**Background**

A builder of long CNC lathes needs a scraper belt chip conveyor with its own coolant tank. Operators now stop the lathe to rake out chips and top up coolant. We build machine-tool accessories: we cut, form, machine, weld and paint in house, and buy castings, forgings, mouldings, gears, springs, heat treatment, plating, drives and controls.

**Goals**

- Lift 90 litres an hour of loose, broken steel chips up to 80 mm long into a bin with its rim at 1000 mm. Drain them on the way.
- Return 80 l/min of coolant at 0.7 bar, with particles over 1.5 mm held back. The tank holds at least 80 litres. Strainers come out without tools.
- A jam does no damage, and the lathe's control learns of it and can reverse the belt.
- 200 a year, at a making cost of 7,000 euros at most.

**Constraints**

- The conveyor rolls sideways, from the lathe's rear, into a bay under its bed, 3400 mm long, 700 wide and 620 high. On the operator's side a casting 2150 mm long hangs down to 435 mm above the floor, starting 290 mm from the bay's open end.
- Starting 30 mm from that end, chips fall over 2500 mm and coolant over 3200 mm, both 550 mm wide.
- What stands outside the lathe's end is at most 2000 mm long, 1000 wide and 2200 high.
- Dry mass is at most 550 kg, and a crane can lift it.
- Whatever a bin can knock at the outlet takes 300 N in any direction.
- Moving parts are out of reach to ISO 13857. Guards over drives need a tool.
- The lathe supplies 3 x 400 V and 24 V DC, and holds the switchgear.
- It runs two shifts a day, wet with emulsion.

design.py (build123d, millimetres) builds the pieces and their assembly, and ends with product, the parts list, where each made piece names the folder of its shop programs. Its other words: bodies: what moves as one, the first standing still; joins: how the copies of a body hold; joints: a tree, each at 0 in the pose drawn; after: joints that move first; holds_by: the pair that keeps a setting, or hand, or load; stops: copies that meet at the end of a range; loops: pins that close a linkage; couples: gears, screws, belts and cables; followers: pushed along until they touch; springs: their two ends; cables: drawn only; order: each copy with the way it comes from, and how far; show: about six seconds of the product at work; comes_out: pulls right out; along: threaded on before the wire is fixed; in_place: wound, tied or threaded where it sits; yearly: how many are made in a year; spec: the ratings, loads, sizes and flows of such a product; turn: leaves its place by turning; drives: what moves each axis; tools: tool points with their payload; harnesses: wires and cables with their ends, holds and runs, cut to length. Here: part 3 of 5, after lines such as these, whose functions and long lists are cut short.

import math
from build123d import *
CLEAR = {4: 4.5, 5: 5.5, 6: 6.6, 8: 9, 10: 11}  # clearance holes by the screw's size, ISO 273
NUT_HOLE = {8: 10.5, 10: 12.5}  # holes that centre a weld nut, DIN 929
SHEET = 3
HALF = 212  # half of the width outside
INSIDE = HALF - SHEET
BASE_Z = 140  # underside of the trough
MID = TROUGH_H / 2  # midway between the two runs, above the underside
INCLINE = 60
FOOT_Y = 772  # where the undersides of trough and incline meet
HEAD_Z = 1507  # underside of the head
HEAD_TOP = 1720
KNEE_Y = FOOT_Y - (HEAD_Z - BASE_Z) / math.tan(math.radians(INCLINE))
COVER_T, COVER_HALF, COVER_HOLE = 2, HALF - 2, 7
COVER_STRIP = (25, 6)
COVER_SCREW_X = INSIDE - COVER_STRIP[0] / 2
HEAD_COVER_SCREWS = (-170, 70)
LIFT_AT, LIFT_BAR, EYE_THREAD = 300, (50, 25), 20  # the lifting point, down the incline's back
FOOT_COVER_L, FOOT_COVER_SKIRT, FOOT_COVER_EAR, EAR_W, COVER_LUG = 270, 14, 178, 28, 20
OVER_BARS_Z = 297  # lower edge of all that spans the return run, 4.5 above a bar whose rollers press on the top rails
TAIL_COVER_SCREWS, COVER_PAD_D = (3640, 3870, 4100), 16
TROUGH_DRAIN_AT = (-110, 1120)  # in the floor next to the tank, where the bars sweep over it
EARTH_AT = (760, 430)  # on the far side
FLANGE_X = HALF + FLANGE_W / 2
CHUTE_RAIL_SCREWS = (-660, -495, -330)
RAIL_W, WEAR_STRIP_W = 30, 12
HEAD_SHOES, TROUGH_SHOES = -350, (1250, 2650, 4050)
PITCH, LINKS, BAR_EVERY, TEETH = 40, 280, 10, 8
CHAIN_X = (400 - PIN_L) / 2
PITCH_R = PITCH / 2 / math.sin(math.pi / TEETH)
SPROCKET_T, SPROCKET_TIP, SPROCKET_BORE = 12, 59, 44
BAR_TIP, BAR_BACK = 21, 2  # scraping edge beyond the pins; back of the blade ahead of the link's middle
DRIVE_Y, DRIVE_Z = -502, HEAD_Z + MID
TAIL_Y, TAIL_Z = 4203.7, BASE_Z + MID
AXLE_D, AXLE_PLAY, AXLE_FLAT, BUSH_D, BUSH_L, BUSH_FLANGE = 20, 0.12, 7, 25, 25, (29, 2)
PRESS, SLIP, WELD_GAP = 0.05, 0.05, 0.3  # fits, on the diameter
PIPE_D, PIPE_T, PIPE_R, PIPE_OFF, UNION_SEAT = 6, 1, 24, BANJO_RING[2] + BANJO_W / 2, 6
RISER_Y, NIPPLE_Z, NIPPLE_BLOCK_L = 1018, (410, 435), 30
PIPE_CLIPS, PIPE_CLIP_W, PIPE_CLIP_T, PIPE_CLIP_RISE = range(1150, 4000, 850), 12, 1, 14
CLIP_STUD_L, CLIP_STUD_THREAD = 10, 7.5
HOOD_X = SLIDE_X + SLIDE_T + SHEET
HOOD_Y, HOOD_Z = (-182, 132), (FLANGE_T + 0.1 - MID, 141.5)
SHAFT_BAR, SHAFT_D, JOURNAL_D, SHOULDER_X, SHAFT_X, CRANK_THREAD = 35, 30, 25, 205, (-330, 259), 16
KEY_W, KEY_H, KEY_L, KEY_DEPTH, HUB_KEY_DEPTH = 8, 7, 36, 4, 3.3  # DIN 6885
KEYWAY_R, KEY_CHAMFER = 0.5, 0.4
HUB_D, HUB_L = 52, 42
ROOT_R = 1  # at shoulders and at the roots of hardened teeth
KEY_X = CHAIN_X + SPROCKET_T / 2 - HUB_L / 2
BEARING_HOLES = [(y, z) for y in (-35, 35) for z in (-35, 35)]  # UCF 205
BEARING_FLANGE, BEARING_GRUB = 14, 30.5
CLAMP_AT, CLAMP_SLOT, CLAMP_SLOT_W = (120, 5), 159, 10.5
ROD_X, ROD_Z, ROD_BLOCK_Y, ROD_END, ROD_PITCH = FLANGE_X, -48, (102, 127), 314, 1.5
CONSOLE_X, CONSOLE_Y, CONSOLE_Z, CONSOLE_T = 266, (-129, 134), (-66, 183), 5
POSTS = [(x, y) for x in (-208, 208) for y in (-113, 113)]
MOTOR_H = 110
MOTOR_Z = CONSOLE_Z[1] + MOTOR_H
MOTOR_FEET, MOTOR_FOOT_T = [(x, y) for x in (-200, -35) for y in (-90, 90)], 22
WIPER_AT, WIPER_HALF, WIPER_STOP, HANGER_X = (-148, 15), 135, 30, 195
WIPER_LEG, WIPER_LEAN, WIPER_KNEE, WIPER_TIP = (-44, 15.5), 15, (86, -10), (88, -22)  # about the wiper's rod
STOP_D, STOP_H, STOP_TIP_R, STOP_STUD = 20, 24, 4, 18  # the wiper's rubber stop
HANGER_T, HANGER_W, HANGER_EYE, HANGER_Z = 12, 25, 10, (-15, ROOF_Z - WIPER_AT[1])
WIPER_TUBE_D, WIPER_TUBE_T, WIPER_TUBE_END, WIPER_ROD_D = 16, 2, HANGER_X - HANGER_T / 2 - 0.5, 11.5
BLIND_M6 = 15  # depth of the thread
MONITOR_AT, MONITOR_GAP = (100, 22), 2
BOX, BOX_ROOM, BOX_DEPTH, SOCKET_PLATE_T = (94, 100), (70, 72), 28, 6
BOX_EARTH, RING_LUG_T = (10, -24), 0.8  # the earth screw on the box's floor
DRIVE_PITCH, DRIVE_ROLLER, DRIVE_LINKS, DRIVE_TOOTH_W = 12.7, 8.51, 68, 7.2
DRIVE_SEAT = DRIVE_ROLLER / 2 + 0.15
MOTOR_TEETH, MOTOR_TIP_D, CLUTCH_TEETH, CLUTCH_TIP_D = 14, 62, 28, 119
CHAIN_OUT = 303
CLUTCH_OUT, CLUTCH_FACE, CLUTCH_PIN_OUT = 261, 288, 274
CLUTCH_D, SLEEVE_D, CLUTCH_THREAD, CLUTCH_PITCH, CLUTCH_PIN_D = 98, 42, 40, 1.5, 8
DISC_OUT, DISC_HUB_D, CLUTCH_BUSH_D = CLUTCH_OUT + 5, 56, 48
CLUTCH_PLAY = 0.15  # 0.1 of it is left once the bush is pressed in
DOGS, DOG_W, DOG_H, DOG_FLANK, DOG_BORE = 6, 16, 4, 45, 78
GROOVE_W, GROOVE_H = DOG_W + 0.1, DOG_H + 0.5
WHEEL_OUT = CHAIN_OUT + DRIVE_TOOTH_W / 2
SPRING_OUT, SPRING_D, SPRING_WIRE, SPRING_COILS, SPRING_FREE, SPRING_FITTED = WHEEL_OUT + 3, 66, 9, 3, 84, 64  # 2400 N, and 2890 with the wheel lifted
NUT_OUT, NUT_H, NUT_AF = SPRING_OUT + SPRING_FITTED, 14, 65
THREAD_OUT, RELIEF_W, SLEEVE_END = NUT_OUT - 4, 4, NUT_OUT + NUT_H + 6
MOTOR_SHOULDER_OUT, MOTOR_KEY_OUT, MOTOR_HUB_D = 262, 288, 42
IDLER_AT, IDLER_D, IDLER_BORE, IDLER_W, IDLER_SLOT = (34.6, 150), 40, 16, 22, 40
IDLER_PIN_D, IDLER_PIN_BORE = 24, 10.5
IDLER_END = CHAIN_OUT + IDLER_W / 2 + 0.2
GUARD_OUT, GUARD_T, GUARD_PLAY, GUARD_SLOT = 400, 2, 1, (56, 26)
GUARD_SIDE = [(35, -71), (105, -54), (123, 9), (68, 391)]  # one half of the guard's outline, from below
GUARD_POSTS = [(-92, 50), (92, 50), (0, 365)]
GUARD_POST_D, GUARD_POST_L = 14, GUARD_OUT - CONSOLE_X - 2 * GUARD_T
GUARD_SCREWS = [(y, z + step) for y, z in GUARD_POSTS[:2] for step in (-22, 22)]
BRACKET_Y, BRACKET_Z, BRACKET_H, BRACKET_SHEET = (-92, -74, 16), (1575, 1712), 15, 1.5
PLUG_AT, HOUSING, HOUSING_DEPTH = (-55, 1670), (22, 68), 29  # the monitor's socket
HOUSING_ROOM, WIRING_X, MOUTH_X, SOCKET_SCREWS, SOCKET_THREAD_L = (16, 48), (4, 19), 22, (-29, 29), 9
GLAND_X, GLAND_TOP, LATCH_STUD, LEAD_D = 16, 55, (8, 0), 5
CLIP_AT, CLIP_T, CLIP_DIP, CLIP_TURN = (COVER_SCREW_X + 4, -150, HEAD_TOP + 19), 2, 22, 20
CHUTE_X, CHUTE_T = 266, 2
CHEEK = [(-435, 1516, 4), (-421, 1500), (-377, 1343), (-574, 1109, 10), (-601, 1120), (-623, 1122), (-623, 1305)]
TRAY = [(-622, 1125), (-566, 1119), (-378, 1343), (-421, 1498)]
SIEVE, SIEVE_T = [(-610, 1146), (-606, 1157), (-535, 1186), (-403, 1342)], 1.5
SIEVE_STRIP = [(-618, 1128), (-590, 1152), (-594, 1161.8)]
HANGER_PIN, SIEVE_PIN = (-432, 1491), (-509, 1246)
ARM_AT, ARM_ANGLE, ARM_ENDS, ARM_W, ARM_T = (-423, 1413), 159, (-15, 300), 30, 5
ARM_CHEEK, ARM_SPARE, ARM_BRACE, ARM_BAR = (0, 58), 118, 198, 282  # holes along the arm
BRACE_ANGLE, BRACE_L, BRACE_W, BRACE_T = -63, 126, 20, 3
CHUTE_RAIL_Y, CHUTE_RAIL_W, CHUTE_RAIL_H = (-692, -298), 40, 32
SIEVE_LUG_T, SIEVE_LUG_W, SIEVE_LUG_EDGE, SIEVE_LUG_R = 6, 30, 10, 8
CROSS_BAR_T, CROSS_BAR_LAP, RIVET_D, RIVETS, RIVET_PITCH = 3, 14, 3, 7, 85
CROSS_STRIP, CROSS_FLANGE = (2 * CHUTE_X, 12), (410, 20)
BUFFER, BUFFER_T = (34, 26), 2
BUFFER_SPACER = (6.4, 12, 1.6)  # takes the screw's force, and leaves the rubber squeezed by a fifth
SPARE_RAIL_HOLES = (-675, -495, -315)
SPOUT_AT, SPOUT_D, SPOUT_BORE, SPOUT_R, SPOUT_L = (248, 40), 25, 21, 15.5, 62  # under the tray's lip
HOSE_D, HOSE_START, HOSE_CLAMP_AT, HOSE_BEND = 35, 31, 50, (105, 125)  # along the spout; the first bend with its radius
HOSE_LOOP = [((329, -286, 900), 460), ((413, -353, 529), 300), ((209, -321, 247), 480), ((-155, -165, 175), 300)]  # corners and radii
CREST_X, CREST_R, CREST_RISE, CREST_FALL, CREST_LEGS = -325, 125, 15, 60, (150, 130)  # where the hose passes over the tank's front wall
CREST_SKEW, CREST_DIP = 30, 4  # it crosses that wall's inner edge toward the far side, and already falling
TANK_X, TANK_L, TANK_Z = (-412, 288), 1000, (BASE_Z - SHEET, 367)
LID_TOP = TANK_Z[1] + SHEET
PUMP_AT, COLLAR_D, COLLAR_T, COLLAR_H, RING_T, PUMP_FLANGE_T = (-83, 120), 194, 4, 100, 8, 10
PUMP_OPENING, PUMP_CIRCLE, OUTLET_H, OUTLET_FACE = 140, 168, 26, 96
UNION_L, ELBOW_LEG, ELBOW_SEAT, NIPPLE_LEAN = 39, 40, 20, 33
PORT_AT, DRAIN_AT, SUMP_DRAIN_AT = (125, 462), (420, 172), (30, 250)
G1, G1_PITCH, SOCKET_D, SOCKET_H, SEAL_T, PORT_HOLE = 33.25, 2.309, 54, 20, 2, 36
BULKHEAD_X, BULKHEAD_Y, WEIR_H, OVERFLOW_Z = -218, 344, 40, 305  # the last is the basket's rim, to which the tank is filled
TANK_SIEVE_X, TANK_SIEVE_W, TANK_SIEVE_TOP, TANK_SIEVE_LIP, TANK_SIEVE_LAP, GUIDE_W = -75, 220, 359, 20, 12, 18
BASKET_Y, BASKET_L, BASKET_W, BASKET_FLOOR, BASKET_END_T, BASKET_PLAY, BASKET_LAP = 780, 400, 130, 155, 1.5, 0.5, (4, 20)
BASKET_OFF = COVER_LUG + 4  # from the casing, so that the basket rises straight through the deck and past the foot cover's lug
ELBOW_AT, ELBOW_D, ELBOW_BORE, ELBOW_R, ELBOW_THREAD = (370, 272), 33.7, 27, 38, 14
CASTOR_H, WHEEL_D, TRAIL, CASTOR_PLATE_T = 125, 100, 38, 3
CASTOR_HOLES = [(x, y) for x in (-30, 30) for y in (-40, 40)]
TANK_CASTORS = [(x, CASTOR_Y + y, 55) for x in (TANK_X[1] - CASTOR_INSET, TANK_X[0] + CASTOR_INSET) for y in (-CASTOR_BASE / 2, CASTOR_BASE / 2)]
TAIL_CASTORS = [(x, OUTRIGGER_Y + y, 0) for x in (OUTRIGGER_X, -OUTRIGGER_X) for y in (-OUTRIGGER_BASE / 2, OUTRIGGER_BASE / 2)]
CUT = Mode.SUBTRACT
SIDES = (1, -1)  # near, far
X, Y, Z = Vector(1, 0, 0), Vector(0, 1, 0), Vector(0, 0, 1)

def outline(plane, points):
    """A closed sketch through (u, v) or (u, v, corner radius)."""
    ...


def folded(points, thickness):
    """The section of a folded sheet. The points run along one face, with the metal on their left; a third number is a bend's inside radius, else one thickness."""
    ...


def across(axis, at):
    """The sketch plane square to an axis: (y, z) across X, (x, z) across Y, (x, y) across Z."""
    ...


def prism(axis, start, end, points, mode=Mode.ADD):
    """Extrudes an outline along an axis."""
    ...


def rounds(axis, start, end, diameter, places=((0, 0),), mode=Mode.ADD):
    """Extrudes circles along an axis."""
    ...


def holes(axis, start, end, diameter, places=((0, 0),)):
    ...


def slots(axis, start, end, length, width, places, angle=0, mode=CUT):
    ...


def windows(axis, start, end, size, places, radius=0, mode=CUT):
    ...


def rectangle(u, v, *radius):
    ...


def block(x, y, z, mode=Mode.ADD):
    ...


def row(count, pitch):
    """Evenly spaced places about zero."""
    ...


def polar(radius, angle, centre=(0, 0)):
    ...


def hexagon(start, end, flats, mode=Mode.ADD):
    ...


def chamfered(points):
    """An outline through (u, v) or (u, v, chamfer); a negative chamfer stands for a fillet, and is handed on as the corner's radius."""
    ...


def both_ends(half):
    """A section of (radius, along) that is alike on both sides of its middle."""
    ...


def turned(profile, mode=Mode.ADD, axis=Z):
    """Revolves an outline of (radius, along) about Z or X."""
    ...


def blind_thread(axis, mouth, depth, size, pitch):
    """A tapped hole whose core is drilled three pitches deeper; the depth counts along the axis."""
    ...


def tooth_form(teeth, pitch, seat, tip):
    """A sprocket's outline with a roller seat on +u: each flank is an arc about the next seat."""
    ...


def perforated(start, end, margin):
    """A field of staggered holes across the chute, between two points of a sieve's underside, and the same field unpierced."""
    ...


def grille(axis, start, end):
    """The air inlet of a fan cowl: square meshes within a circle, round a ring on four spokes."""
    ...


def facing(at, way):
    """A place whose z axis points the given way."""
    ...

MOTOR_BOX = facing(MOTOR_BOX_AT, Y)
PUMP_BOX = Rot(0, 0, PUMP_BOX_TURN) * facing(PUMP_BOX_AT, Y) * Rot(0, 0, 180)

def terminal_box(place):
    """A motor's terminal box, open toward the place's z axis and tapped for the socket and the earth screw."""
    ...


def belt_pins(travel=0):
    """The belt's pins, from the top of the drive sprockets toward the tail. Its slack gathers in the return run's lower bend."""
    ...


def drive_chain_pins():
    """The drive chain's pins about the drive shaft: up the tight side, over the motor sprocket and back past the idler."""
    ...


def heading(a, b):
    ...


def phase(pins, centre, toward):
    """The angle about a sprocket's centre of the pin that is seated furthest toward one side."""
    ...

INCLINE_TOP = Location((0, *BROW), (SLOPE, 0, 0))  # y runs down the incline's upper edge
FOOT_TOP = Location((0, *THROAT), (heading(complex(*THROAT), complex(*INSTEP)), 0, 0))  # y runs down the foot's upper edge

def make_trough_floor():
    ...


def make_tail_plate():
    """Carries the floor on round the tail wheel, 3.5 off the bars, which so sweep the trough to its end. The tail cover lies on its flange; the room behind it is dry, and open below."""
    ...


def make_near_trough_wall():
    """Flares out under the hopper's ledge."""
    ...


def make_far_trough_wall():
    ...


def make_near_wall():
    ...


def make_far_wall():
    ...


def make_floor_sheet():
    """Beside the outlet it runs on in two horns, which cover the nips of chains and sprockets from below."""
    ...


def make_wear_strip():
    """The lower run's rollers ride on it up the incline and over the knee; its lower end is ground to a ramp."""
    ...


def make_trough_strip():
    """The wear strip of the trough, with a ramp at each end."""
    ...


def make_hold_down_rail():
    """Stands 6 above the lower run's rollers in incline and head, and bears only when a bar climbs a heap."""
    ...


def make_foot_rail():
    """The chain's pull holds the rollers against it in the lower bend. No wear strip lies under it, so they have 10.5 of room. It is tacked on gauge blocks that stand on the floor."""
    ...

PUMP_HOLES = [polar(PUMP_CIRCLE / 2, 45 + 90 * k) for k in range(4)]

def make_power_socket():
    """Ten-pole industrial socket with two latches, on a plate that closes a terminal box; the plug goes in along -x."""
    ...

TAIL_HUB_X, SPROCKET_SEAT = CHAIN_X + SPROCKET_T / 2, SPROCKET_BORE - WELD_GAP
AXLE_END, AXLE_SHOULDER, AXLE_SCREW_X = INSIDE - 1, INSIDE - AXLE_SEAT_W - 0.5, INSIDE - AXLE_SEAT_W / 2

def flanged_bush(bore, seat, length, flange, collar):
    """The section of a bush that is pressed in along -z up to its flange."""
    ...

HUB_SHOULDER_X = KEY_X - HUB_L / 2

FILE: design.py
def shaft_end(end):
    """From the middle length to one end: the hub's seat, and the journal, h6 in UCF 205."""
    side, seat = math.copysign(1, end), (SHAFT_D - SLIP) / 2
    return [(SHAFT_BAR / 2, side * HUB_SHOULDER_X), (seat, side * HUB_SHOULDER_X, -ROOT_R), (seat, side * SHOULDER_X, 1), (JOURNAL_D / 2, side * SHOULDER_X, -ROOT_R), (JOURNAL_D / 2, end, 1), (0, end)]


DRIVE_SHAFT = chamfered(shaft_end(SHAFT_X[0])[::-1] + shaft_end(SHAFT_X[1]))
SPROCKET_HUB = chamfered([(SHAFT_D / 2, -HUB_L / 2, 1), (HUB_D / 2, -HUB_L / 2, 1), (HUB_D / 2, HUB_L / 2 - SPROCKET_T), (SPROCKET_SEAT / 2, HUB_L / 2 - SPROCKET_T),
                          (SPROCKET_SEAT / 2, HUB_L / 2, 2), (SHAFT_D / 2, HUB_L / 2, 1)])


def make_drive_shaft():
    with BuildPart() as shaft:
        turned(DRIVE_SHAFT, axis=X)
        slots(Z, SHAFT_D / 2 - KEY_DEPTH, SHAFT_D, KEY_L, KEY_W, [(side * KEY_X, 0) for side in SIDES])  # keyed shaft 30
        holes(Z, -SHAFT_D, SHAFT_D, CLUTCH_PIN_D, [(-CLUTCH_PIN_OUT, 0)])
        blind_thread(X, SHAFT_X[0], CRANK_THREAD, 8, 1.25)  # for the hand crank
    return shaft.part


def make_key():
    with BuildPart() as key:
        slots(Z, 0, KEY_H, KEY_L, KEY_W, [(0, 0)], mode=Mode.ADD)
        chamfer(key.edges().group_by(Axis.Z)[-1], KEY_CHAMFER)
    return key.part


def keyway(bore, rim):
    """On top of a bore along X, with an M6 set screw over the key."""
    prism(X, -rim, rim, rectangle(row(2, KEY_W), (0, bore / 2 + HUB_KEY_DEPTH), KEYWAY_R), CUT)
    holes(Z, bore / 2, rim / 2, 6)


def make_sprocket_hub():
    """Reamed and broached after its sprocket is welded on. A pin in a tooth gap locates it for the broach, which puts both sprockets in step."""
    with BuildPart() as hub:
        turned(SPROCKET_HUB, axis=X)
        keyway(SHAFT_D, HUB_D)  # keyed hub 30
    return hub.part


def make_bearing_housing():
    """Four-bolt flange unit UCF 205."""
    with BuildPart() as housing:
        windows(Z, 0, BEARING_FLANGE, (95, 95), [(0, 0)], 12, Mode.ADD)
        turned([(0, BEARING_FLANGE), (35, BEARING_FLANGE), (32, 27, 3), (0, 27)])
        rounds(X, -44, -30, 6, [(0, 20)])  # grease nipple
        turned([(0, 0), (17.05, 0), (17.05, 8.45), (21.05, 8.45), (21.05, 23.55), (17.05, 23.55), (17.05, 27), (0, 27)], CUT)
        holes(Z, 0, BEARING_FLANGE, 12, BEARING_HOLES)
    return housing.part


def make_bearing_ring():
    with BuildPart() as ring:
        turned([(JOURNAL_D / 2, 1.7), (17, 1.7), (17, 8.5), (21, 8.5), (21, 23.5), (17, 23.5), (17, 35.8), (JOURNAL_D / 2, 35.8)])
        holes(X, 0, 17, 6, [(0, BEARING_GRUB)])
    return ring.part


WIPER_LEG_FACE = Rot(WIPER_LEAN, 0, 0) * Pos(0, -WIPER_TUBE_D / 2, 0)  # the inner face of the short leg, which lies on the tube
STOP_SEAT = WIPER_LEG_FACE * facing((0, 0, -WIPER_STOP), Y)
STOP_SET = (WIPER_AT[0] + STOP_SEAT.position.Y - HOOD_Y[0] - SHEET - STOP_TIP_R) / math.cos(math.radians(WIPER_LEAN)) + STOP_TIP_R - STOP_H


def make_wiper_blade():
    """Hangs in the bars' way; its down-turned lip lands 10 inside a bar's edge and strips it. The short leg carries the stop."""
    with BuildPart() as blade:
        leg = [tuple((WIPER_LEG_FACE * Pos(0, 0, along)).position)[1:] for along in WIPER_LEG]
        prism(X, -WIPER_HALF, WIPER_HALF, folded([*leg, WIPER_KNEE, WIPER_TIP], SHEET))
        with Locations(STOP_SEAT):
            Hole(3, SHEET)  # M6
    return blade.part


def make_wiper_stop():
    """Parabolic rubber buffer, set by its stud and a lock nut. In reverse a bar presses the wiper down by 18 degrees, and the buffer gives 10."""
    with BuildPart() as stop:
        flank = polar(STOP_TIP_R, 30, (0, STOP_H - STOP_TIP_R))
        with BuildSketch(Plane.XZ):
            with BuildLine():
                Polyline((0, STOP_H), (0, -STOP_STUD), (3, -STOP_STUD), (3, 0), (STOP_D / 2, 0))
                tip = RadiusArc((0, STOP_H), flank, STOP_TIP_R)
                TangentArc(flank, (STOP_D / 2, 0), tangent=tip % 1)
            make_face()
        revolve(axis=Axis.Z)
    return stop.part


def make_wiper_tube():
    with BuildPart() as tube:
        rounds(X, -WIPER_TUBE_END, WIPER_TUBE_END, WIPER_TUBE_D)
        holes(X, -WIPER_TUBE_END, WIPER_TUBE_END, WIPER_TUBE_D - 2 * WIPER_TUBE_T)
    return tube.part


WIPER_ROD = chamfered(both_ends([(0, HANGER_X + HANGER_T / 2), (HANGER_EYE / 2 - 0.05, HANGER_X + HANGER_T / 2, 0.8), (HANGER_EYE / 2 - 0.05, HANGER_X - HANGER_T / 2),
                                 (WIPER_ROD_D / 2, HANGER_X - HANGER_T / 2)]))


def make_wiper_rod():
    with BuildPart() as rod:
        turned(WIPER_ROD, axis=X)
    return rod.part


def make_wiper_hanger():
    with BuildPart() as hanger:
        block((-HANGER_T / 2, HANGER_T / 2), (-HANGER_W / 2, HANGER_W / 2), HANGER_Z)
        holes(X, -HANGER_T, HANGER_T, HANGER_EYE)
        blind_thread(Z, HANGER_Z[1], -BLIND_M6, 6, 1)
    return hanger.part


def make_belt_monitor():
    """Inductive sensor M18 over the return run, with its upper nut: each bar gives a pulse, at a gap of 2, or of 7 if it has dropped in its slots."""
    with BuildPart() as sensor:
        rounds(Z, PITCH_R + BAR_TIP + MONITOR_GAP - HOOD_Z[1], 16, 18)
        hexagon(0, 4, 24)
    return sensor.part


def make_monitor_nut():
    with BuildPart() as nut:
        hexagon(-4, 0, 24)
        holes(Z, -4, 0, 18)
    return nut.part


def make_monitor_socket():
    """Narrow surface-mounting housing. The monitor's lead enters by the gland on top and ends behind the insert; the lathe's plug goes in along -x, and the latch holds it."""
    with BuildPart() as socket:
        half, top = HOUSING[0] / 2, HOUSING[1] / 2
        windows(X, 0, HOUSING_DEPTH, HOUSING, [(0, 0)], 3, Mode.ADD)
        for side in SIDES:
            prism(Y, side * half, side * (half + 2), [(2, 0, 2), (10, -24), (13, -24), (13, 24), (10, 24)])  # the latch
        rounds(Y, -half - 3, half + 3, 4, [LATCH_STUD])
        prism(Z, top, top + 5, [polar(10, 60 * k, (GLAND_X, 0)) for k in range(6)])
        rounds(Z, top, GLAND_TOP, 13, [(GLAND_X, 0)])
        windows(X, *WIRING_X, HOUSING_ROOM, [(0, 0)], 2)
        holes(Z, 0, GLAND_TOP, LEAD_D, [(GLAND_X, 0)])
        windows(X, MOUTH_X, HOUSING_DEPTH, HOUSING_ROOM, [(0, 0)], 2)
        rounds(X, MOUTH_X, HOUSING_DEPTH - 1, 2.5, [(y, z) for y in row(2, 6) for z in row(5, 7)])
        holes(X, 0, SOCKET_THREAD_L, 4, [(0, z) for z in SOCKET_SCREWS])  # M4
    return socket.part


def make_socket_cap():
    """Closes the monitor's socket while the conveyor is unplugged."""
    with BuildPart() as cap:
        windows(X, HOUSING_DEPTH, HOUSING_DEPTH + 3, [size + 4 for size in HOUSING], [(0, 0)], 4, Mode.ADD)
        fillet(cap.edges().group_by(Axis.X)[-1], 1.5)
        windows(X, MOUTH_X + 1, HOUSING_DEPTH, HOUSING_ROOM, [(0, 0)], 2, Mode.ADD)
        windows(X, MOUTH_X + 1, HOUSING_DEPTH, [size - 2 for size in HOUSING_ROOM], [(0, 0)], 1)
    return cap.part


def make_cable_clip():
    """Under a screw of the head cover; its eye leads the cable down over the edge."""
    with BuildPart() as clip:
        eye = CLIP.inverse() * CLIP_EYE * Rot(90, 0, 0)
        x, y, z = eye.position
        prism(Z, 0, CLIP_T, rectangle((-7, x + 5), (-7, y + 5), 2))
        rounds(Z, CLIP_T, z, 6, [(x, y)])
        with Locations(eye):
            Cylinder(6, 10)
            Cylinder(2.6, 10, mode=CUT)
        holes(Z, 0, CLIP_T, 6.4)
    return clip.part


# ================================================================ Gear motor, chain drive and clutch

def make_gear_motor():
    """Foot-mounted helical gear motor about its axis; the output points to the far side."""
    flange_screws, tie_rods, cowl_screws, oil_plugs = [polar(70, 5 + 90 * k) for k in range(4)], [polar(56, 45 + 90 * k) for k in range(4)], [(96, -35), (96, 35)], [(-194, -40)]
    with BuildPart() as motor:
        prism(X, -140, -72, rectangle((-84, 84), (12 - MOTOR_H, 94), 24))
        fillet(motor.edges().group_by(Axis.X)[0] + motor.edges().group_by(Axis.X)[-1], 5)
        flank = [(66, 12 - MOTOR_H, 10), *[point for y, z in ((66, -65), (70, -22), (74, -1)) for point in ((y, z - 5, 12), (y + 4, z + 5, 12))], (78, 88, 30)]  # three cast steps
        prism(X, -212, -140, flank + [(-y, *rest) for y, *rest in flank[::-1]])
        fillet(motor.edges().group_by(Axis.X)[0], 8)
        prism(X, -120, -112, rectangle((-86, 86), (10 - MOTOR_H, 96), 26))  # joint of case and cover
        rounds(X, -258, -212, 84)
        rounds(Y, -76, 76, 16, oil_plugs)
        for side in SIDES:
            prism(X, -222, -14, [(side * 58, -MOTOR_H), (side * 102, -MOTOR_H), (side * 102, MOTOR_FOOT_T - MOTOR_H, 3), (side * 58, MOTOR_FOOT_T - MOTOR_H, 6)])
        holes(Z, -MOTOR_H, MOTOR_FOOT_T - MOTOR_H, CLEAR[10], MOTOR_FEET)
        turned([(0, -72), (82, -72), (82, -54, 2), (78, -54, 1), (77, -60, 1), (60, -60, 5), (57, -22, 4), (51, -18), (51, 88), (69, 88, 1), (69, 116, 14), (47, 140), (46, 142, 1), (0, 142)], axis=X)  # flange, stator and fan cowl
        with BuildSketch(across(X, -60)):
            with PolarLocations(68, 4, -8):
                Rectangle(22, 3)
            with PolarLocations(68, 4, 40):
                Rectangle(22, 3)
        extrude(amount=5)  # the flange's ribs
        rounds(X, -72, -48, 30, [(-42, 68)])
        rounds(X, -60, -49, 13, flange_screws)
        for k in range(-3, 4):  # cooling fins
            reach = 67 - k * k
            block((-18, 88), (-reach, reach), (10 * k - 1.5, 10 * k + 1.5))
            block((-18, 88), (10 * k - 1.5, 10 * k + 1.5), (-reach, reach))
        rounds(X, -30, 88, 13, tie_rods)
        prism(Z, -24, 24, [(88, -71), (106, -71, 2), (120, -60), (120, 60), (106, 71, 2), (88, 71)])  # pads of the cowl
        rounds(Y, -66, 66, 9, cowl_screws)
        for at in flange_screws:
            prism(X, -54, -49, [polar(3.5, 60 * k, at) for k in range(6)], CUT)
        for side in SIDES:
            prism(Y, side * 72, side * 76, [polar(3.5, 60 * k, oil_plugs[0]) for k in range(6)], CUT)
        grille(X, 126, 142)
        terminal_box(MOTOR_BOX)
        turned([(0, -258), (15.05, -258), (15.05, -240.05), (25.05, -240.05), (25.05, -224.95), (15.05, -224.95), (15.05, -180), (0, -180)], CUT, X)
    return motor.part


def make_gear_motor_shaft():
    with BuildPart() as shaft:
        rounds(X, -312, -MOTOR_SHOULDER_OUT, JOURNAL_D)
        rounds(X, -MOTOR_SHOULDER_OUT, -181, 30)
        rounds(X, -240, -225, 50)
        slots(Z, JOURNAL_D / 2 - KEY_DEPTH, JOURNAL_D, KEY_L, KEY_W, [(-MOTOR_KEY_OUT, 0)])
    return shaft.part


def toothed_rim(tip_d, start):
    """The section through the teeth of an 08B-1 sprocket, which narrow toward their tips."""
    tip, end = tip_d / 2, start + DRIVE_TOOTH_W
    return [(tip - 5, start), (tip, start + 1.2), (tip, end - 1.2), (tip - 5, end)]


def drive_teeth(plane, teeth, tip_d):
    """Cuts the tooth gaps into a turned blank."""
    extrude(plane * tooth_form(teeth, DRIVE_PITCH, DRIVE_SEAT, tip_d / 2 + 0.5), 50, both=True, mode=Mode.INTERSECT)


MOTOR_HUB_X = (MOTOR_KEY_OUT - WHEEL_OUT, MOTOR_KEY_OUT - MOTOR_SHOULDER_OUT)
MOTOR_SPROCKET = chamfered([(JOURNAL_D / 2, MOTOR_HUB_X[0], 0.8), *toothed_rim(MOTOR_TIP_D, MOTOR_HUB_X[0]), (MOTOR_HUB_D / 2, MOTOR_HUB_X[0] + DRIVE_TOOTH_W, -ROOT_R),
                            (MOTOR_HUB_D / 2, MOTOR_HUB_X[1], 1), (JOURNAL_D / 2, MOTOR_HUB_X[1], 0.8)])
RELIEF_D = CLUTCH_THREAD - 2.4
CLUTCH_HUB = chamfered([(JOURNAL_D / 2, CLUTCH_OUT, 1), (24, CLUTCH_OUT, 0.5), (24, DISC_OUT), ((SLEEVE_D - SLIP) / 2, DISC_OUT), ((SLEEVE_D - SLIP) / 2, CLUTCH_FACE - 1),
                        ((SLEEVE_D - CLUTCH_PLAY) / 2, CLUTCH_FACE), ((SLEEVE_D - CLUTCH_PLAY) / 2, THREAD_OUT - RELIEF_W, 0.5),
                        (RELIEF_D / 2, THREAD_OUT - RELIEF_W), (RELIEF_D / 2, THREAD_OUT), (CLUTCH_THREAD / 2, THREAD_OUT), (CLUTCH_THREAD / 2, SLEEVE_END, 1.2), (JOURNAL_D / 2, SLEEVE_END)])

CLUTCH_DISC = chamfered([(SLEEVE_D / 2, DISC_OUT, 0.8), (DISC_HUB_D / 2, DISC_OUT, 0.8), (DISC_HUB_D / 2, CLUTCH_FACE - 7, -ROOT_R), (CLUTCH_D / 2, CLUTCH_FACE - 7, 0.8), (CLUTCH_D / 2, CLUTCH_FACE + DOG_H),
                         (DOG_BORE / 2, CLUTCH_FACE + DOG_H), (DOG_BORE / 2, CLUTCH_FACE, -ROOT_R), (SLEEVE_D / 2, CLUTCH_FACE, 0.5)])
CLUTCH_WHEEL = chamfered([(CLUTCH_BUSH_D / 2, CLUTCH_FACE, 0.6), (CLUTCH_D / 2, CLUTCH_FACE, 0.5), (CLUTCH_D / 2, WHEEL_OUT - DRIVE_TOOTH_W, -ROOT_R),
                          *toothed_rim(CLUTCH_TIP_D, WHEEL_OUT - DRIVE_TOOTH_W), (CLUTCH_BUSH_D / 2, WHEEL_OUT, 0.6)])
CLUTCH_BUSH = flanged_bush(SLEEVE_D, CLUTCH_BUSH_D, 18, SPRING_D, SPRING_OUT - WHEEL_OUT)
NUT_CORNER = NUT_AF / math.sqrt(3) + 0.5
CLUTCH_NUT = [(CLUTCH_THREAD / 2, 0), (NUT_AF / 2 - 0.5, 0), (NUT_CORNER, 2), (NUT_CORNER, NUT_H - 2), (NUT_AF / 2 - 0.5, NUT_H), (CLUTCH_THREAD / 2, NUT_H)]


def make_motor_sprocket():
    with BuildPart() as sprocket:
        turned(MOTOR_SPROCKET, axis=X)
        drive_teeth(Plane((0, 0, 0), x_dir=Z, z_dir=X), MOTOR_TEETH, MOTOR_TIP_D)
        keyway(JOURNAL_D, MOTOR_HUB_D)  # keyed hub 25
    return sprocket.part


def dogs(width, height, mode):
    """Radial teeth, or grooves for them, with sloping flanks and round roots on the clutch's face."""
    foot, lean = width / 2, math.tan(math.radians(DOG_FLANK))
    top = foot - height * lean
    half = [(foot + lean, -1), (top, height, ROOT_R)] if mode == CUT else [(foot + 1, -1), (foot + 1, 0), (foot, 0, ROOT_R), (top, height)]
    section = half + [(-u, *rest) for u, *rest in half[::-1]]
    for k in range(DOGS):
        way = X.rotate(Axis.Z, 360 / DOGS * k)
        plane = Plane(way * SLEEVE_D / 2 + Z * CLUTCH_FACE, x_dir=Z.cross(way), z_dir=way)
        extrude(outline(plane, section), CLUTCH_D / 2, dir=way, mode=mode)


def make_clutch_hub():
    """Holds disc, wheel and spring between its collar and the nut, so that the clutch comes off the shaft with its setting."""
    with BuildPart() as hub:
        turned(CLUTCH_HUB)
        holes(X, -CLUTCH_D, CLUTCH_D, CLUTCH_PIN_D, [(0, CLUTCH_PIN_OUT)])
    return hub.part


def make_clutch_disc():
    """Pinned through hub and shaft; oiled and bedded in, its hardened teeth carry 150 Nm seated, and lift the chain wheel clear at the 180 Nm to which the nut is set. The belt's working pull takes 105."""
    with BuildPart() as disc:
        rounds(Z, DISC_OUT - 1, CLUTCH_FACE, CLUTCH_D + 2)
        dogs(DOG_W, DOG_H + 1, Mode.ADD)
        turned(CLUTCH_DISC, Mode.INTERSECT)
        holes(X, -CLUTCH_D, CLUTCH_D, CLUTCH_PIN_D, [(0, CLUTCH_PIN_OUT)])
    return disc.part


def make_clutch_wheel():
    with BuildPart() as wheel:
        turned(CLUTCH_WHEEL)
        drive_teeth(Plane.XY.offset(CHAIN_OUT), CLUTCH_TEETH, CLUTCH_TIP_D)
        dogs(GROOVE_W, GROOVE_H, CUT)
    return wheel.part


def make_ring(bore, outside, height):
    with BuildPart() as ring:
        rounds(Z, 0, height, outside)
        holes(Z, 0, height, bore)
    return ring.part


def make_clutch_bush():
    """The chain wheel slides and turns on it, and its flange takes the spring."""
    with BuildPart() as bush:
        turned(CLUTCH_BUSH)
    return bush.part


def make_clutch_spring():
    return make_ring(SPRING_D - 2 * SPRING_WIRE, SPRING_D, SPRING_FITTED)


def make_clutch_nut():
    with BuildPart() as nut:
        hexagon(0, NUT_H, NUT_AF)
        turned(CLUTCH_NUT, Mode.INTERSECT)  # M40 x 1.5
        holes(Y, 0, NUT_AF, 6, [(0, NUT_H / 2)])  # M6
    return nut.part


def make_drive_chain():
    pins = drive_chain_pins()
    places = [Location((((a + b) / 2).real, ((a + b) / 2).imag), heading(a, b)) for a, b in zip(pins, pins[1:])]
    centres = [(pin.real, pin.imag) for pin in pins[:-1]]
    with BuildPart() as chain:
        for links, inner in ((places[::2], 3.9), (places[1::2], 5.5)):
            with BuildSketch(Plane.YZ.offset(inner), Plane.YZ.offset(-inner - 1.6)):
                with Locations(*links):
                    SlotCenterToCenter(DRIVE_PITCH, 11.8 if inner < 5 else 10.8)
            extrude(amount=1.6)
        rounds(X, -3.9, 3.9, DRIVE_ROLLER, centres)
        rounds(X, -8.5, 8.5, 4.45, centres)
    return chain.part


IDLER_SHOULDER = 2 * CHAIN_OUT - IDLER_END
IDLER_PIN = chamfered([(IDLER_PIN_BORE / 2, CONSOLE_X), (IDLER_PIN_D / 2, CONSOLE_X), (IDLER_PIN_D / 2, IDLER_SHOULDER, 0.5),
                       (IDLER_BORE / 2 - 0.1, IDLER_SHOULDER), (IDLER_BORE / 2 - 0.1, IDLER_END, 0.5), (IDLER_PIN_BORE / 2, IDLER_END)])
IDLER_ROLLER = chamfered(both_ends([(IDLER_BORE / 2, IDLER_W / 2, 0.6), (IDLER_D / 2, IDLER_W / 2, 1)]))


def make_idler_pin():
    with BuildPart() as pin:
        turned(IDLER_PIN)
    return pin.part


def make_idler_roller():
    with BuildPart() as roller:
        turned(IDLER_ROLLER)
    return roller.part


GUARD_OUTLINE = [(y, z, 2 * GUARD_T) for y, z in GUARD_SIDE] + [(-y, z, 2 * GUARD_T) for y, z in GUARD_SIDE[::-1]]


def make_guard_back():
    """The cover's rim goes over it, so that the posts only hold the cover on."""
    with BuildPart() as back:
        with BuildSketch(across(X, -GUARD_T)):
            add(outline(Plane.XY, GUARD_OUTLINE))
            offset(amount=-GUARD_T - GUARD_PLAY)
        extrude(amount=GUARD_T, dir=X)
        holes(X, -GUARD_T, 0, CLUTCH_D + 4)
        holes(X, -GUARD_T, 0, MOTOR_HUB_D + 6, [(0, MOTOR_Z)])
        slots(X, -GUARD_T, 0, *GUARD_SLOT, [IDLER_AT])
        holes(X, -GUARD_T, 0, CLEAR[5], GUARD_SCREWS)
    return back.part


def make_guard_post():
    with BuildPart() as post:
        rounds(Z, 0, GUARD_POST_L, GUARD_POST_D)
        blind_thread(Z, GUARD_POST_L, -BLIND_M6, 6, 1)
    return post.part


def make_guard_rim():
    """One half of the wall round the chain drive."""
    with BuildPart() as rim:
        half = (GUARD_OUT - GUARD_T - CONSOLE_X) / 2
        prism(X, -half, half, folded([(0, GUARD_SIDE[0][1]), *GUARD_SIDE, (0, GUARD_SIDE[-1][1])], GUARD_T))
    return rim.part


def make_guard_face():
    with BuildPart() as face:
        prism(X, 0, GUARD_T, GUARD_OUTLINE)
        holes(X, 0, GUARD_T, COVER_HOLE, GUARD_POSTS)
    return face.part


# ================================================================ Drip chute

CHEEK_X = CHUTE_X + CHUTE_T
ARM_X = CHEEK_X + BRACE_T
CROSS_BAR_Y, RIVET_PLACES = ARM_ENDS[1] + 2 * CROSS_BAR_T, [(x, 0) for x in row(RIVETS, RIVET_PITCH)]
BUFFER_X = ARM_X + ARM_T + CROSS_BAR_T
ARM_PINS = [polar(along, ARM_ANGLE, ARM_AT) for along in ARM_CHEEK]
BRACE_TOP, BAR_PIN = polar(ARM_BRACE, ARM_ANGLE, ARM_AT), polar(ARM_BAR, ARM_ANGLE, ARM_AT)
BRACE_FOOT = polar(BRACE_L, BRACE_ANGLE, BRACE_TOP)
SPOUT = Location((0, *TRAY[0]), (heading(complex(*TRAY[0]), complex(*TRAY[1])), 0, 0)) * Pos(*SPOUT_AT)  # y runs down the lip


def make_near_chute_rail():
    """Angle under the outlet flange. The cheek hangs on it, and arm and brace are bolted to it further forward."""
    with BuildPart() as rail:
        prism(Y, *CHUTE_RAIL_Y, folded([(CHUTE_X, HEAD_Z - CHUTE_RAIL_H), (CHUTE_X, HEAD_Z), (CHUTE_X - CHUTE_RAIL_W, HEAD_Z)], SHEET))
        holes(Z, HEAD_Z - SHEET, HEAD_Z, CLEAR[6], [(FLANGE_X, y) for y in CHUTE_RAIL_SCREWS])
        holes(X, CHUTE_X - SHEET, CHUTE_X, CLEAR[6], [BRACE_TOP, HANGER_PIN])
        holes(X, CHUTE_X - SHEET, CHUTE_X, 5, [(y, HANGER_PIN[1]) for y in SPARE_RAIL_HOLES])
    return rail.part


def make_far_chute_rail():
    with BuildPart() as rail:
        add(make_near_chute_rail())
        mirror(about=Plane.YZ, mode=Mode.REPLACE)
    return rail.part


def make_chute_cheek():
    with BuildPart() as cheek:
        prism(X, -CHUTE_T / 2, CHUTE_T / 2, CHEEK)
        holes(X, -CHUTE_T, CHUTE_T, CLEAR[6], [HANGER_PIN, SIEVE_PIN, BRACE_FOOT, *ARM_PINS])
    return cheek.part


def make_chute_tray():
    """Closes the chute's back and catches what drips through the sieve; its lower edge is folded up into a lip."""
    with BuildPart() as tray:
        prism(X, -CHUTE_X, CHUTE_X, folded(TRAY, CHUTE_T))
        with Locations(SPOUT * Pos(0, 0, CHUTE_T)):
            Hole(SPOUT_BORE / 2, CHUTE_T)
        back = Location((0, *TRAY[-1]), (heading(complex(*TRAY[-2]), complex(*TRAY[-1])), 0, 0))
        with Locations(*[back * Pos(side * CHUTE_X, 0) for side in SIDES]):
            Box(10, 54, 4 * CHUTE_T, mode=CUT)  # room for the rails
    return tray.part


def make_sieve(points=SIEVE, fields=SIEVE[1:]):
    with BuildPart() as sieve:
        prism(X, -CHUTE_X, CHUTE_X, folded(points, SIEVE_T))
        pierced, plain = zip(*[perforated(a, b, 4) for a, b in zip(fields, fields[1:])])
        add(list(plain), mode=CUT)
        add(list(pierced))
    return sieve.part


def make_sieve_strip():
    """Welded under the sieve's edge, it covers the tray's lip."""
    return make_sieve(SIEVE_STRIP, SIEVE_STRIP[:2])


def make_sieve_lug():
    """Stands on the sieve's edge, and is screwed to the cheek."""
    with BuildPart() as lug:
        start, end = (complex(*point) for point in SIEVE[2:])
        way = (end - start) / abs(end - start)
        pin = (complex(*SIEVE_PIN) - start) / way
        half, top = SIEVE_LUG_W / 2, pin.imag + SIEVE_LUG_EDGE
        corners = [(start + way * complex(pin.real + u, v), radius) for u, v, *radius in ((-half, SIEVE_T), (half, SIEVE_T), (half, top, SIEVE_LUG_R), (-half, top, SIEVE_LUG_R))]
        prism(X, -SIEVE_LUG_T / 2, SIEVE_LUG_T / 2, [(corner.real, corner.imag, *radius) for corner, radius in corners])
        holes(X, -SIEVE_LUG_T, SIEVE_LUG_T, 6, [SIEVE_PIN])  # M6
    return lug.part


def make_spout():
    """Weld-on elbow with a beaded hose tail, which points along y."""
    with BuildPart() as spout:
        with BuildLine(Plane.YZ) as way:
            bend = JernArc((0, 0), (0, -1), SPOUT_R, 90)
            Line(bend @ 1, (SPOUT_L, -SPOUT_R))
        with BuildSketch():
            Circle(SPOUT_D / 2)
            Circle(SPOUT_BORE / 2, mode=CUT)
        sweep(path=way.line)
        with Locations(facing((0, SPOUT_L - 3, -SPOUT_R), Y)):
            Torus(SPOUT_D / 2 - 0.5, 1.2)
    return spout.part


def make_chute_arm():
    with BuildPart() as arm:
        block((-ARM_T / 2, ARM_T / 2), ARM_ENDS, (-ARM_W / 2, ARM_W / 2))
        holes(X, -ARM_T, ARM_T, CLEAR[6], [(y, 0) for y in (*ARM_CHEEK, ARM_SPARE, ARM_BRACE)])
        holes(X, -ARM_T, ARM_T, 6, [(ARM_BAR, 0)])  # M6
    return arm.part


def make_chute_brace():
    with BuildPart() as brace:
        prism(X, -BRACE_T / 2, BRACE_T / 2, rectangle((-BRACE_W / 2, BRACE_L + BRACE_W / 2), row(2, BRACE_W), 2))
        holes(X, -BRACE_T, BRACE_T, CLEAR[6], [(0, 0), (BRACE_L, 0)])
    return brace.part


def make_arm_spacer():
    return make_ring(6.6, 18, BRACE_T)


def make_cross_bar():
    with BuildPart() as bar:
        x, y = ARM_X + ARM_T + CROSS_BAR_T, CROSS_BAR_Y
        prism(Z, -ARM_W / 2, ARM_W / 2, folded([(x, ARM_BAR - CROSS_BAR_LAP), (x, y), (-x, y), (-x, ARM_BAR - CROSS_BAR_LAP)], CROSS_BAR_T))
        holes(X, -x, x, CLEAR[6], [(ARM_BAR, 0)])
        holes(Y, ARM_ENDS[1], y, RIVET_D + 0.1, RIVET_PLACES)
    return bar.part


def make_cross_strip():
    """Riveted behind the cross bar; between the outlet flanges its lower edge is folded back, which stiffens the bar against a push."""
    with BuildPart() as strip:
        length, width = CROSS_FLANGE
        windows(Y, 0, CROSS_BAR_T, CROSS_STRIP, [(0, 0)], mode=Mode.ADD)
        prism(X, *row(2, length), folded([(CROSS_BAR_T, -CROSS_STRIP[1] / 2), (CROSS_BAR_T, ARM_W / 2), (CROSS_BAR_T - width, ARM_W / 2)], CROSS_BAR_T))
        holes(Y, 0, CROSS_BAR_T, RIVET_D + 0.1, RIVET_PLACES)
    return strip.part


def make_buffer():
    """Rubber pad on each corner of the cross bar."""
    with BuildPart() as buffer:
        windows(Z, -BUFFER_T / 2, BUFFER_T / 2, BUFFER, [(4, (BUFFER[1] - ARM_W) / 2)], 3, Mode.ADD)
        holes(Z, -BUFFER_T, BUFFER_T, BUFFER_SPACER[1] + 0.5)
    return buffer.part


def make_drain_hose():
    """Hangs in a loop from the chute's spout, and ends in the tank. Every bend has an inner radius of three diameters or more."""
    edge = Location((CREST_X, SHEET, TANK_Z[1] - SHEET), (0, 0, CREST_SKEW))
    centre = polar(CREST_R - HOSE_D / 2, -90 - CREST_DIP)
    crest = polar(CREST_R / math.cos(math.radians(CREST_RISE + CREST_FALL) / 2), 90 + (CREST_RISE - CREST_FALL) / 2, centre)
    start, first = ((SPOUT * Pos(0, along, -SPOUT_R)).position for along in (HOSE_START, HOSE_BEND[0]))
    rise, top, mouth = ((edge * Pos(0, *at)).position for at in (polar(CREST_LEGS[0], 180 + CREST_RISE, crest), crest, polar(CREST_LEGS[1], -CREST_FALL, crest)))
    bends = [(first, HOSE_BEND[1]), *HOSE_LOOP, (rise, CREST_R), (top, CREST_R)]
    points = [start, *(Vector(at) for at, _ in bends), mouth]
    with BuildPart() as hose:
        with BuildLine() as way:
            end = start
            for before, at, after, (_, radius) in zip(points, points[1:], points[2:], bends):
                reach = radius * math.tan(math.radians((at - before).get_angle(after - at)) / 2)
                straight = Line(end, at + (before - at).normalized() * reach)
                end = at + (after - at).normalized() * reach
                TangentArc(straight @ 1, end, tangent=straight % 1)
            Line(end, points[-1])
        with BuildSketch(Plane(start, z_dir=first - start)):
            Circle(HOSE_D / 2)
            Circle(SPOUT_D / 2, mode=CUT)
        sweep(path=way.wire())
    return hose.part


def make_hose_clamp():
    with BuildPart() as clamp:
        rounds(Z, -6, 6, HOSE_D + 2)
        rounds(X, -12, 12, 9, [(-HOSE_D / 2 - 4.5, 0)])
        holes(Z, -6, 6, HOSE_D)
    return clamp.part


# ================================================================ Fasteners

HEX = {5: (8, 3.5, 4.7), 6: (10, 4, 5.2), 8: (13, 5.3, 6.8), 10: (16, 6.4, 8.4), 16: (24, 10, 14.8)}  # across flats, head, nut
THIN_NUT = {6: (10, 3.2), 10: (16, 5)}  # ISO 4035: across flats, height
FLANGED_NUT = (15.5, 0.8, 5)  # DIN 977 M5: flange, its thickness, height
WELD_NUT = {8: (14, 6.5, 0.9), 10: (17, 8, 1.15)}  # DIN 929: across flats, height, centring collar
LOCK_WASHER = {4: (4.3, 8, 0.5), 5: (5.3, 10, 0.6), 6: (6.4, 11, 0.7), 8: (8.4, 15, 0.8), 10: (10.5, 18, 0.9)}  # DIN 6797 A: bore, outside, thickness


def make_hex_screw(d, length):
    with BuildPart() as screw:
        hexagon(0, HEX[d][1], HEX[d][0])
        rounds(Z, -length, 0, d)
    return screw.part


def make_cap_screw(d, length):
    with BuildPart() as screw:
        rounds(Z, 0, d, {4: 7, 5: 8.5, 6: 10, 8: 13}[d])
        rounds(Z, -length, 0, d)
        hexagon(0.45 * d, d, {4: 3, 5: 4, 6: 5, 8: 6}[d], CUT)
    return screw.part


def make_button_screw(d, length):
    with BuildPart() as screw:
        rim, top = 0.875 * d, 0.55 * d
        turned([(0, -length), (d / 2, -length), (d / 2, 0), (rim, 0), (rim, 0.15 * top), (0.8 * rim, 0.65 * top, d / 2), (0.42 * rim, top), (0, top)])
        hexagon(0.3 * top, top, 0.6 * d, CUT)
    return screw.part


def make_set_screw(d, length):
    with BuildPart() as screw:
        rounds(Z, -length, 0, d)
        hexagon(-d / 3, 0, d / 2, CUT)
    return screw.part


def make_nut(d, collar=0):
    with BuildPart() as nut:
        flats, _, height = HEX[d]
        hexagon(0, height, flats)
        rounds(Z, 0, height + collar, flats - 1.5)
        holes(Z, 0, height + collar, d)
    return nut.part


def make_flat_nut(d, flats, height):
    with BuildPart() as nut:
        hexagon(0, height, flats)
        holes(Z, 0, height, d)
    return nut.part


def make_weld_nut(d):
    with BuildPart() as nut:
        flats, height, collar = WELD_NUT[d]
        hexagon(0, height, flats)
        rounds(Z, -collar, 0, NUT_HOLE[d] - SLIP)
        holes(Z, -collar, height, d)
    return nut.part


def make_flanged_nut():
    with BuildPart() as nut:
        flange, thickness, height = FLANGED_NUT
        rounds(Z, 0, thickness, flange)
        hexagon(0, height, HEX[5][0])
        holes(Z, 0, height, 5)
    return nut.part


def make_tension_rod():
    with BuildPart() as rod:
        rounds(Z, -210, 0, 10)
    return rod.part


def make_lock_washer(d):
    """Toothed lock washer, pressed flat."""
    bore, outside, thickness = LOCK_WASHER[d]
    with BuildPart() as washer:
        with BuildSketch():
            Circle(outside / 2)
            Circle(bore / 2, mode=CUT)
            with PolarLocations(outside / 2, 8):
                Rectangle((outside - bore) / 2, outside / 7, mode=CUT)
        extrude(amount=thickness)
    return washer.part


def make_rivet():
    """Round-head rivet, DIN 660, as set."""
    grip, rim, height = 2 * CROSS_BAR_T, 2.6, 1.8
    dome = (rim ** 2 + height ** 2) / (2 * height)
    with BuildPart() as rivet:
        with BuildSketch(Plane.XZ):
            with BuildLine():
                RadiusArc((0, height), (rim, 0), dome)
                Polyline((rim, 0), (RIVET_D / 2, 0), (RIVET_D / 2, -grip), (rim, -grip))
                RadiusArc((rim, -grip), (0, -grip - height), dome)
                Line((0, -grip - height), (0, height))
            make_face()
        revolve(axis=Axis.Z)
    return rivet.part


def make_plate_stud():
    """Round-head grooved pin, ISO 8746."""
    with BuildPart() as stud:
        turned([(0, -3), (1.25, -3), (1.25, 0), (2.3, 0), (2.3, 1.6, 1.4), (0, 1.6)])
    return stud.part


# ================================================================ Places

HEAD = Pos(0, DRIVE_Y, DRIVE_Z)
TAIL = Pos(0, TAIL_Y, TAIL_Z)
PINS = belt_pins()
LINK_PLACES = [Location((0, ((a + b) / 2).real, ((a + b) / 2).imag), (heading(a, b), 0, 0)) for a, b in zip(PINS, PINS[1:])]
BAR_LINKS, CONNECTING_LINK = range(1, LINKS, BAR_EVERY), 5
INNER_LINKS, OUTER_LINKS = range(0, LINKS, 2), [k for k in range(1, LINKS, 2) if k != CONNECTING_LINK and k not in BAR_LINKS]
BAR_PLACES = [LINK_PLACES[k] for k in BAR_LINKS]
FLIPS = (Rot(0, 0, 0), Rot(0, 180, 0))  # a near piece, turned over for the far side
TURNS = (Rot(0, 0, 0), Rot(0, 0, 180))  # a near piece, turned round for the far side
DRIVE_PINS = drive_chain_pins()
OUTWARD = facing((0, 0, 0), -X)
CLUTCH = HEAD * Rot(90, 0, 0) * OUTWARD
MOTOR = HEAD * Pos(0, 0, MOTOR_Z)
MOTOR_SHAFT = MOTOR * Rot(phase(DRIVE_PINS, 1j * MOTOR_Z, 1j) - 90, 0, 0)
WIPER = HEAD * Pos(0, *WIPER_AT)
IDLER = HEAD * Pos(0, *IDLER_AT) * OUTWARD
PUMP = Pos(*PUMP_AT, LID_TOP + COLLAR_H)
PUMP_PORT = PUMP * facing((0, -OUTLET_FACE, OUTLET_H), -Y)
OUTLET = PUMP * Pos(0, -OUTLET_FACE - UNION_L - 2 * SEAL_T - ELBOW_SEAT, OUTLET_H) * Rot(0, -NIPPLE_LEAN, 0)
SIDE_PORT = facing((TANK_X[1] + ELBOW_R, ELBOW_AT[0] + ELBOW_R, ELBOW_AT[1]), Y)
SOCKETS = {"Motor": MOTOR * MOTOR_BOX, "Pump": PUMP * PUMP_BOX}
ARM = Location((0, *ARM_AT), (ARM_ANGLE, 0, 0))
CLIP = Pos(COVER_SCREW_X, HEAD_COVER_SCREWS[0], HEAD_TOP + COVER_T)
CLIP_EYE = Pos(*CLIP_AT) * Rot(0, 0, -CLIP_TURN) * Rot(-CLIP_DIP, 0, 0)
PLUG = Pos(HALF + BRACKET_H, *PLUG_AT)
CASTORS = TANK_CASTORS + TAIL_CASTORS
FORKS = [Location((x, y, CASTOR_H), (0, 0, swivel)) for x, y, swivel in CASTORS]
WHEELS = [fork * facing((0, -TRAIL, WHEEL_D / 2 - CASTOR_H), X) for fork in FORKS]
BEARINGS = [HEAD * flip * facing((HOOD_X, 0, 0), X) for flip in FLIPS]
RAIL_X = INSIDE - RAIL_W / 2
ROD_HEIGHT = DRIVE_Z + ROD_Z
COVER_LUGS = [FOOT_TOP * Pos(side * (HALF + COVER_LUG / 2), FOOT_COVER_EAR) for side in SIDES]
LIFT = INCLINE_TOP * Pos(0, LIFT_AT, -COVER_STRIP[1])
EARTH = facing((-HALF, *EARTH_AT), -X)
PORTS = [Pos(*PORT_AT, LID_TOP), facing((TANK_X[0], *DRAIN_AT), -X), facing((*TROUGH_DRAIN_AT, BASE_Z), -Z), facing((*SUMP_DRAIN_AT, TANK_Z[0]), -Z)]
TANK_SIEVE = Pos(TANK_SIEVE_X, BULKHEAD_Y, 0)
BASKET = Pos(-HALF - BASKET_OFF - BASKET_W / 2, BASKET_Y, 0)
BANJO = facing((-HALF, TAIL_Y, TAIL_Z), -X)
RISER = Pos(-HALF - PIPE_OFF, RISER_Y, 0)
CLIP_STUDS = [facing((-HALF, y, TAIL_Z + PIPE_CLIP_RISE), -X) for y in PIPE_CLIPS]
SHOE_STATIONS = [Pos(0, HEAD_SHOES, HEAD_Z), Location((0, (KNEE_Y + FOOT_Y) / 2, (HEAD_Z + BASE_Z) / 2), (-INCLINE, 0, 0)), *[Pos(0, y, BASE_Z) for y in TROUGH_SHOES]]
SHOES = [station * Pos(0, 0, MID + run * PITCH_R) * flip * Pos(INSIDE, 0, 0) for flip in FLIPS for station in SHOE_STATIONS for run in SIDES]
COVER_PADS = [Pos(side * RAIL_X, y, OVER_BARS_Z) for side in SIDES for y in TAIL_COVER_SCREWS]

# Seats of the screws that have a lock washer
TAIL_COVER_SEATS = [pad * Pos(0, 0, COVER_T) for pad in COVER_PADS]
CASTOR_SEATS = [facing((x + u, y + v, CASTOR_H - CASTOR_PLATE_T), -Z) for x, y, _ in CASTORS for u, v in CASTOR_HOLES]
PUMP_SEATS = [PUMP * Pos(*at, PUMP_FLANGE_T) for at in PUMP_HOLES]
CLIP_SEATS = [stud * Pos(0, 0, CLIP_STUD_L + PIPE_CLIP_T) for stud in CLIP_STUDS]
AXLE_SEATS = [TAIL * facing((AXLE_SCREW_X, AXLE_FLAT, 0), Y)]
CLAMP_SEATS = [HEAD * facing((side * HOOD_X, *CLAMP_AT), X * side) for side in SIDES]
BEARING_SEATS = [HEAD * facing((side * (HOOD_X + BEARING_FLANGE), *at), X * side) for side in SIDES for at in BEARING_HOLES]
HANGER_SEATS = [HEAD * Pos(side * HANGER_X, WIPER_AT[0], HOOD_Z[1]) for side in SIDES]
CONSOLE_SEATS = [HEAD * Pos(*at, CONSOLE_Z[1]) for at in POSTS]
MOTOR_SEATS = [HEAD * Pos(*at, CONSOLE_Z[1] + MOTOR_FOOT_T) for at in MOTOR_FEET]
EARTH_SEATS = [place * Pos(*BOX_EARTH, RING_LUG_T - BOX_DEPTH) for place in SOCKETS.values()]
GUARD_SEATS = [HEAD * facing((-CONSOLE_X - GUARD_T, *at), -X) for at in GUARD_SCREWS]
SOCKET_SEATS = [PLUG * facing((-BRACKET_SHEET, 0, z), -X) for z in SOCKET_SCREWS]
RAIL_SEATS = [facing((side * FLANGE_X, y, HEAD_Z - SHEET), -Z) for side in SIDES for y in CHUTE_RAIL_SCREWS]

if __name__ == "__main__":
    def each(piece, places):
        return [place * piece for place in places]

    def pair(piece, x, y=0, z=0):
        return each(piece, [Pos(side * x, y, z) for side in SIDES])

    def both_sides(x, points, way=1):
        return [facing((side * x, *point), X * (side * way)) for side in SIDES for point in points]

    def on_chains(links):
        return [LINK_PLACES[k] * flip * Pos(CHAIN_X, 0, 0) for flip in FLIPS for k in links]

    def on_washers(size, seats):
        return [seat * Pos(0, 0, LOCK_WASHER[size][2]) for seat in seats]

    key, cover_screw, power_socket = make_key(), make_hex_screw(6, 10), make_power_socket()
    assembly = Compound(children=[
        Location() * make_trough_floor(),  # Trough floor-1
        Location() * make_tail_plate(),  # Tail plate-1
        Location() * make_near_trough_wall(),  # Near trough wall-1
        Location() * make_far_trough_wall(),  # Far trough wall-1
        Location() * make_floor_sheet(),  # Floor sheet-1
        Pos(INSIDE, 0, 0) * make_near_wall(),  # Near wall-1
        Pos(-HALF, 0, 0) * make_far_wall(),  # Far wall-1
        *pair(make_wear_strip(), CHAIN_X),  # Wear strip
        *pair(make_trough_strip(), CHAIN_X),  # Trough strip
        *pair(make_hold_down_rail(), RAIL_X),  # Hold down rail
        *pair(make_foot_rail(), RAIL_X),  # Foot rail
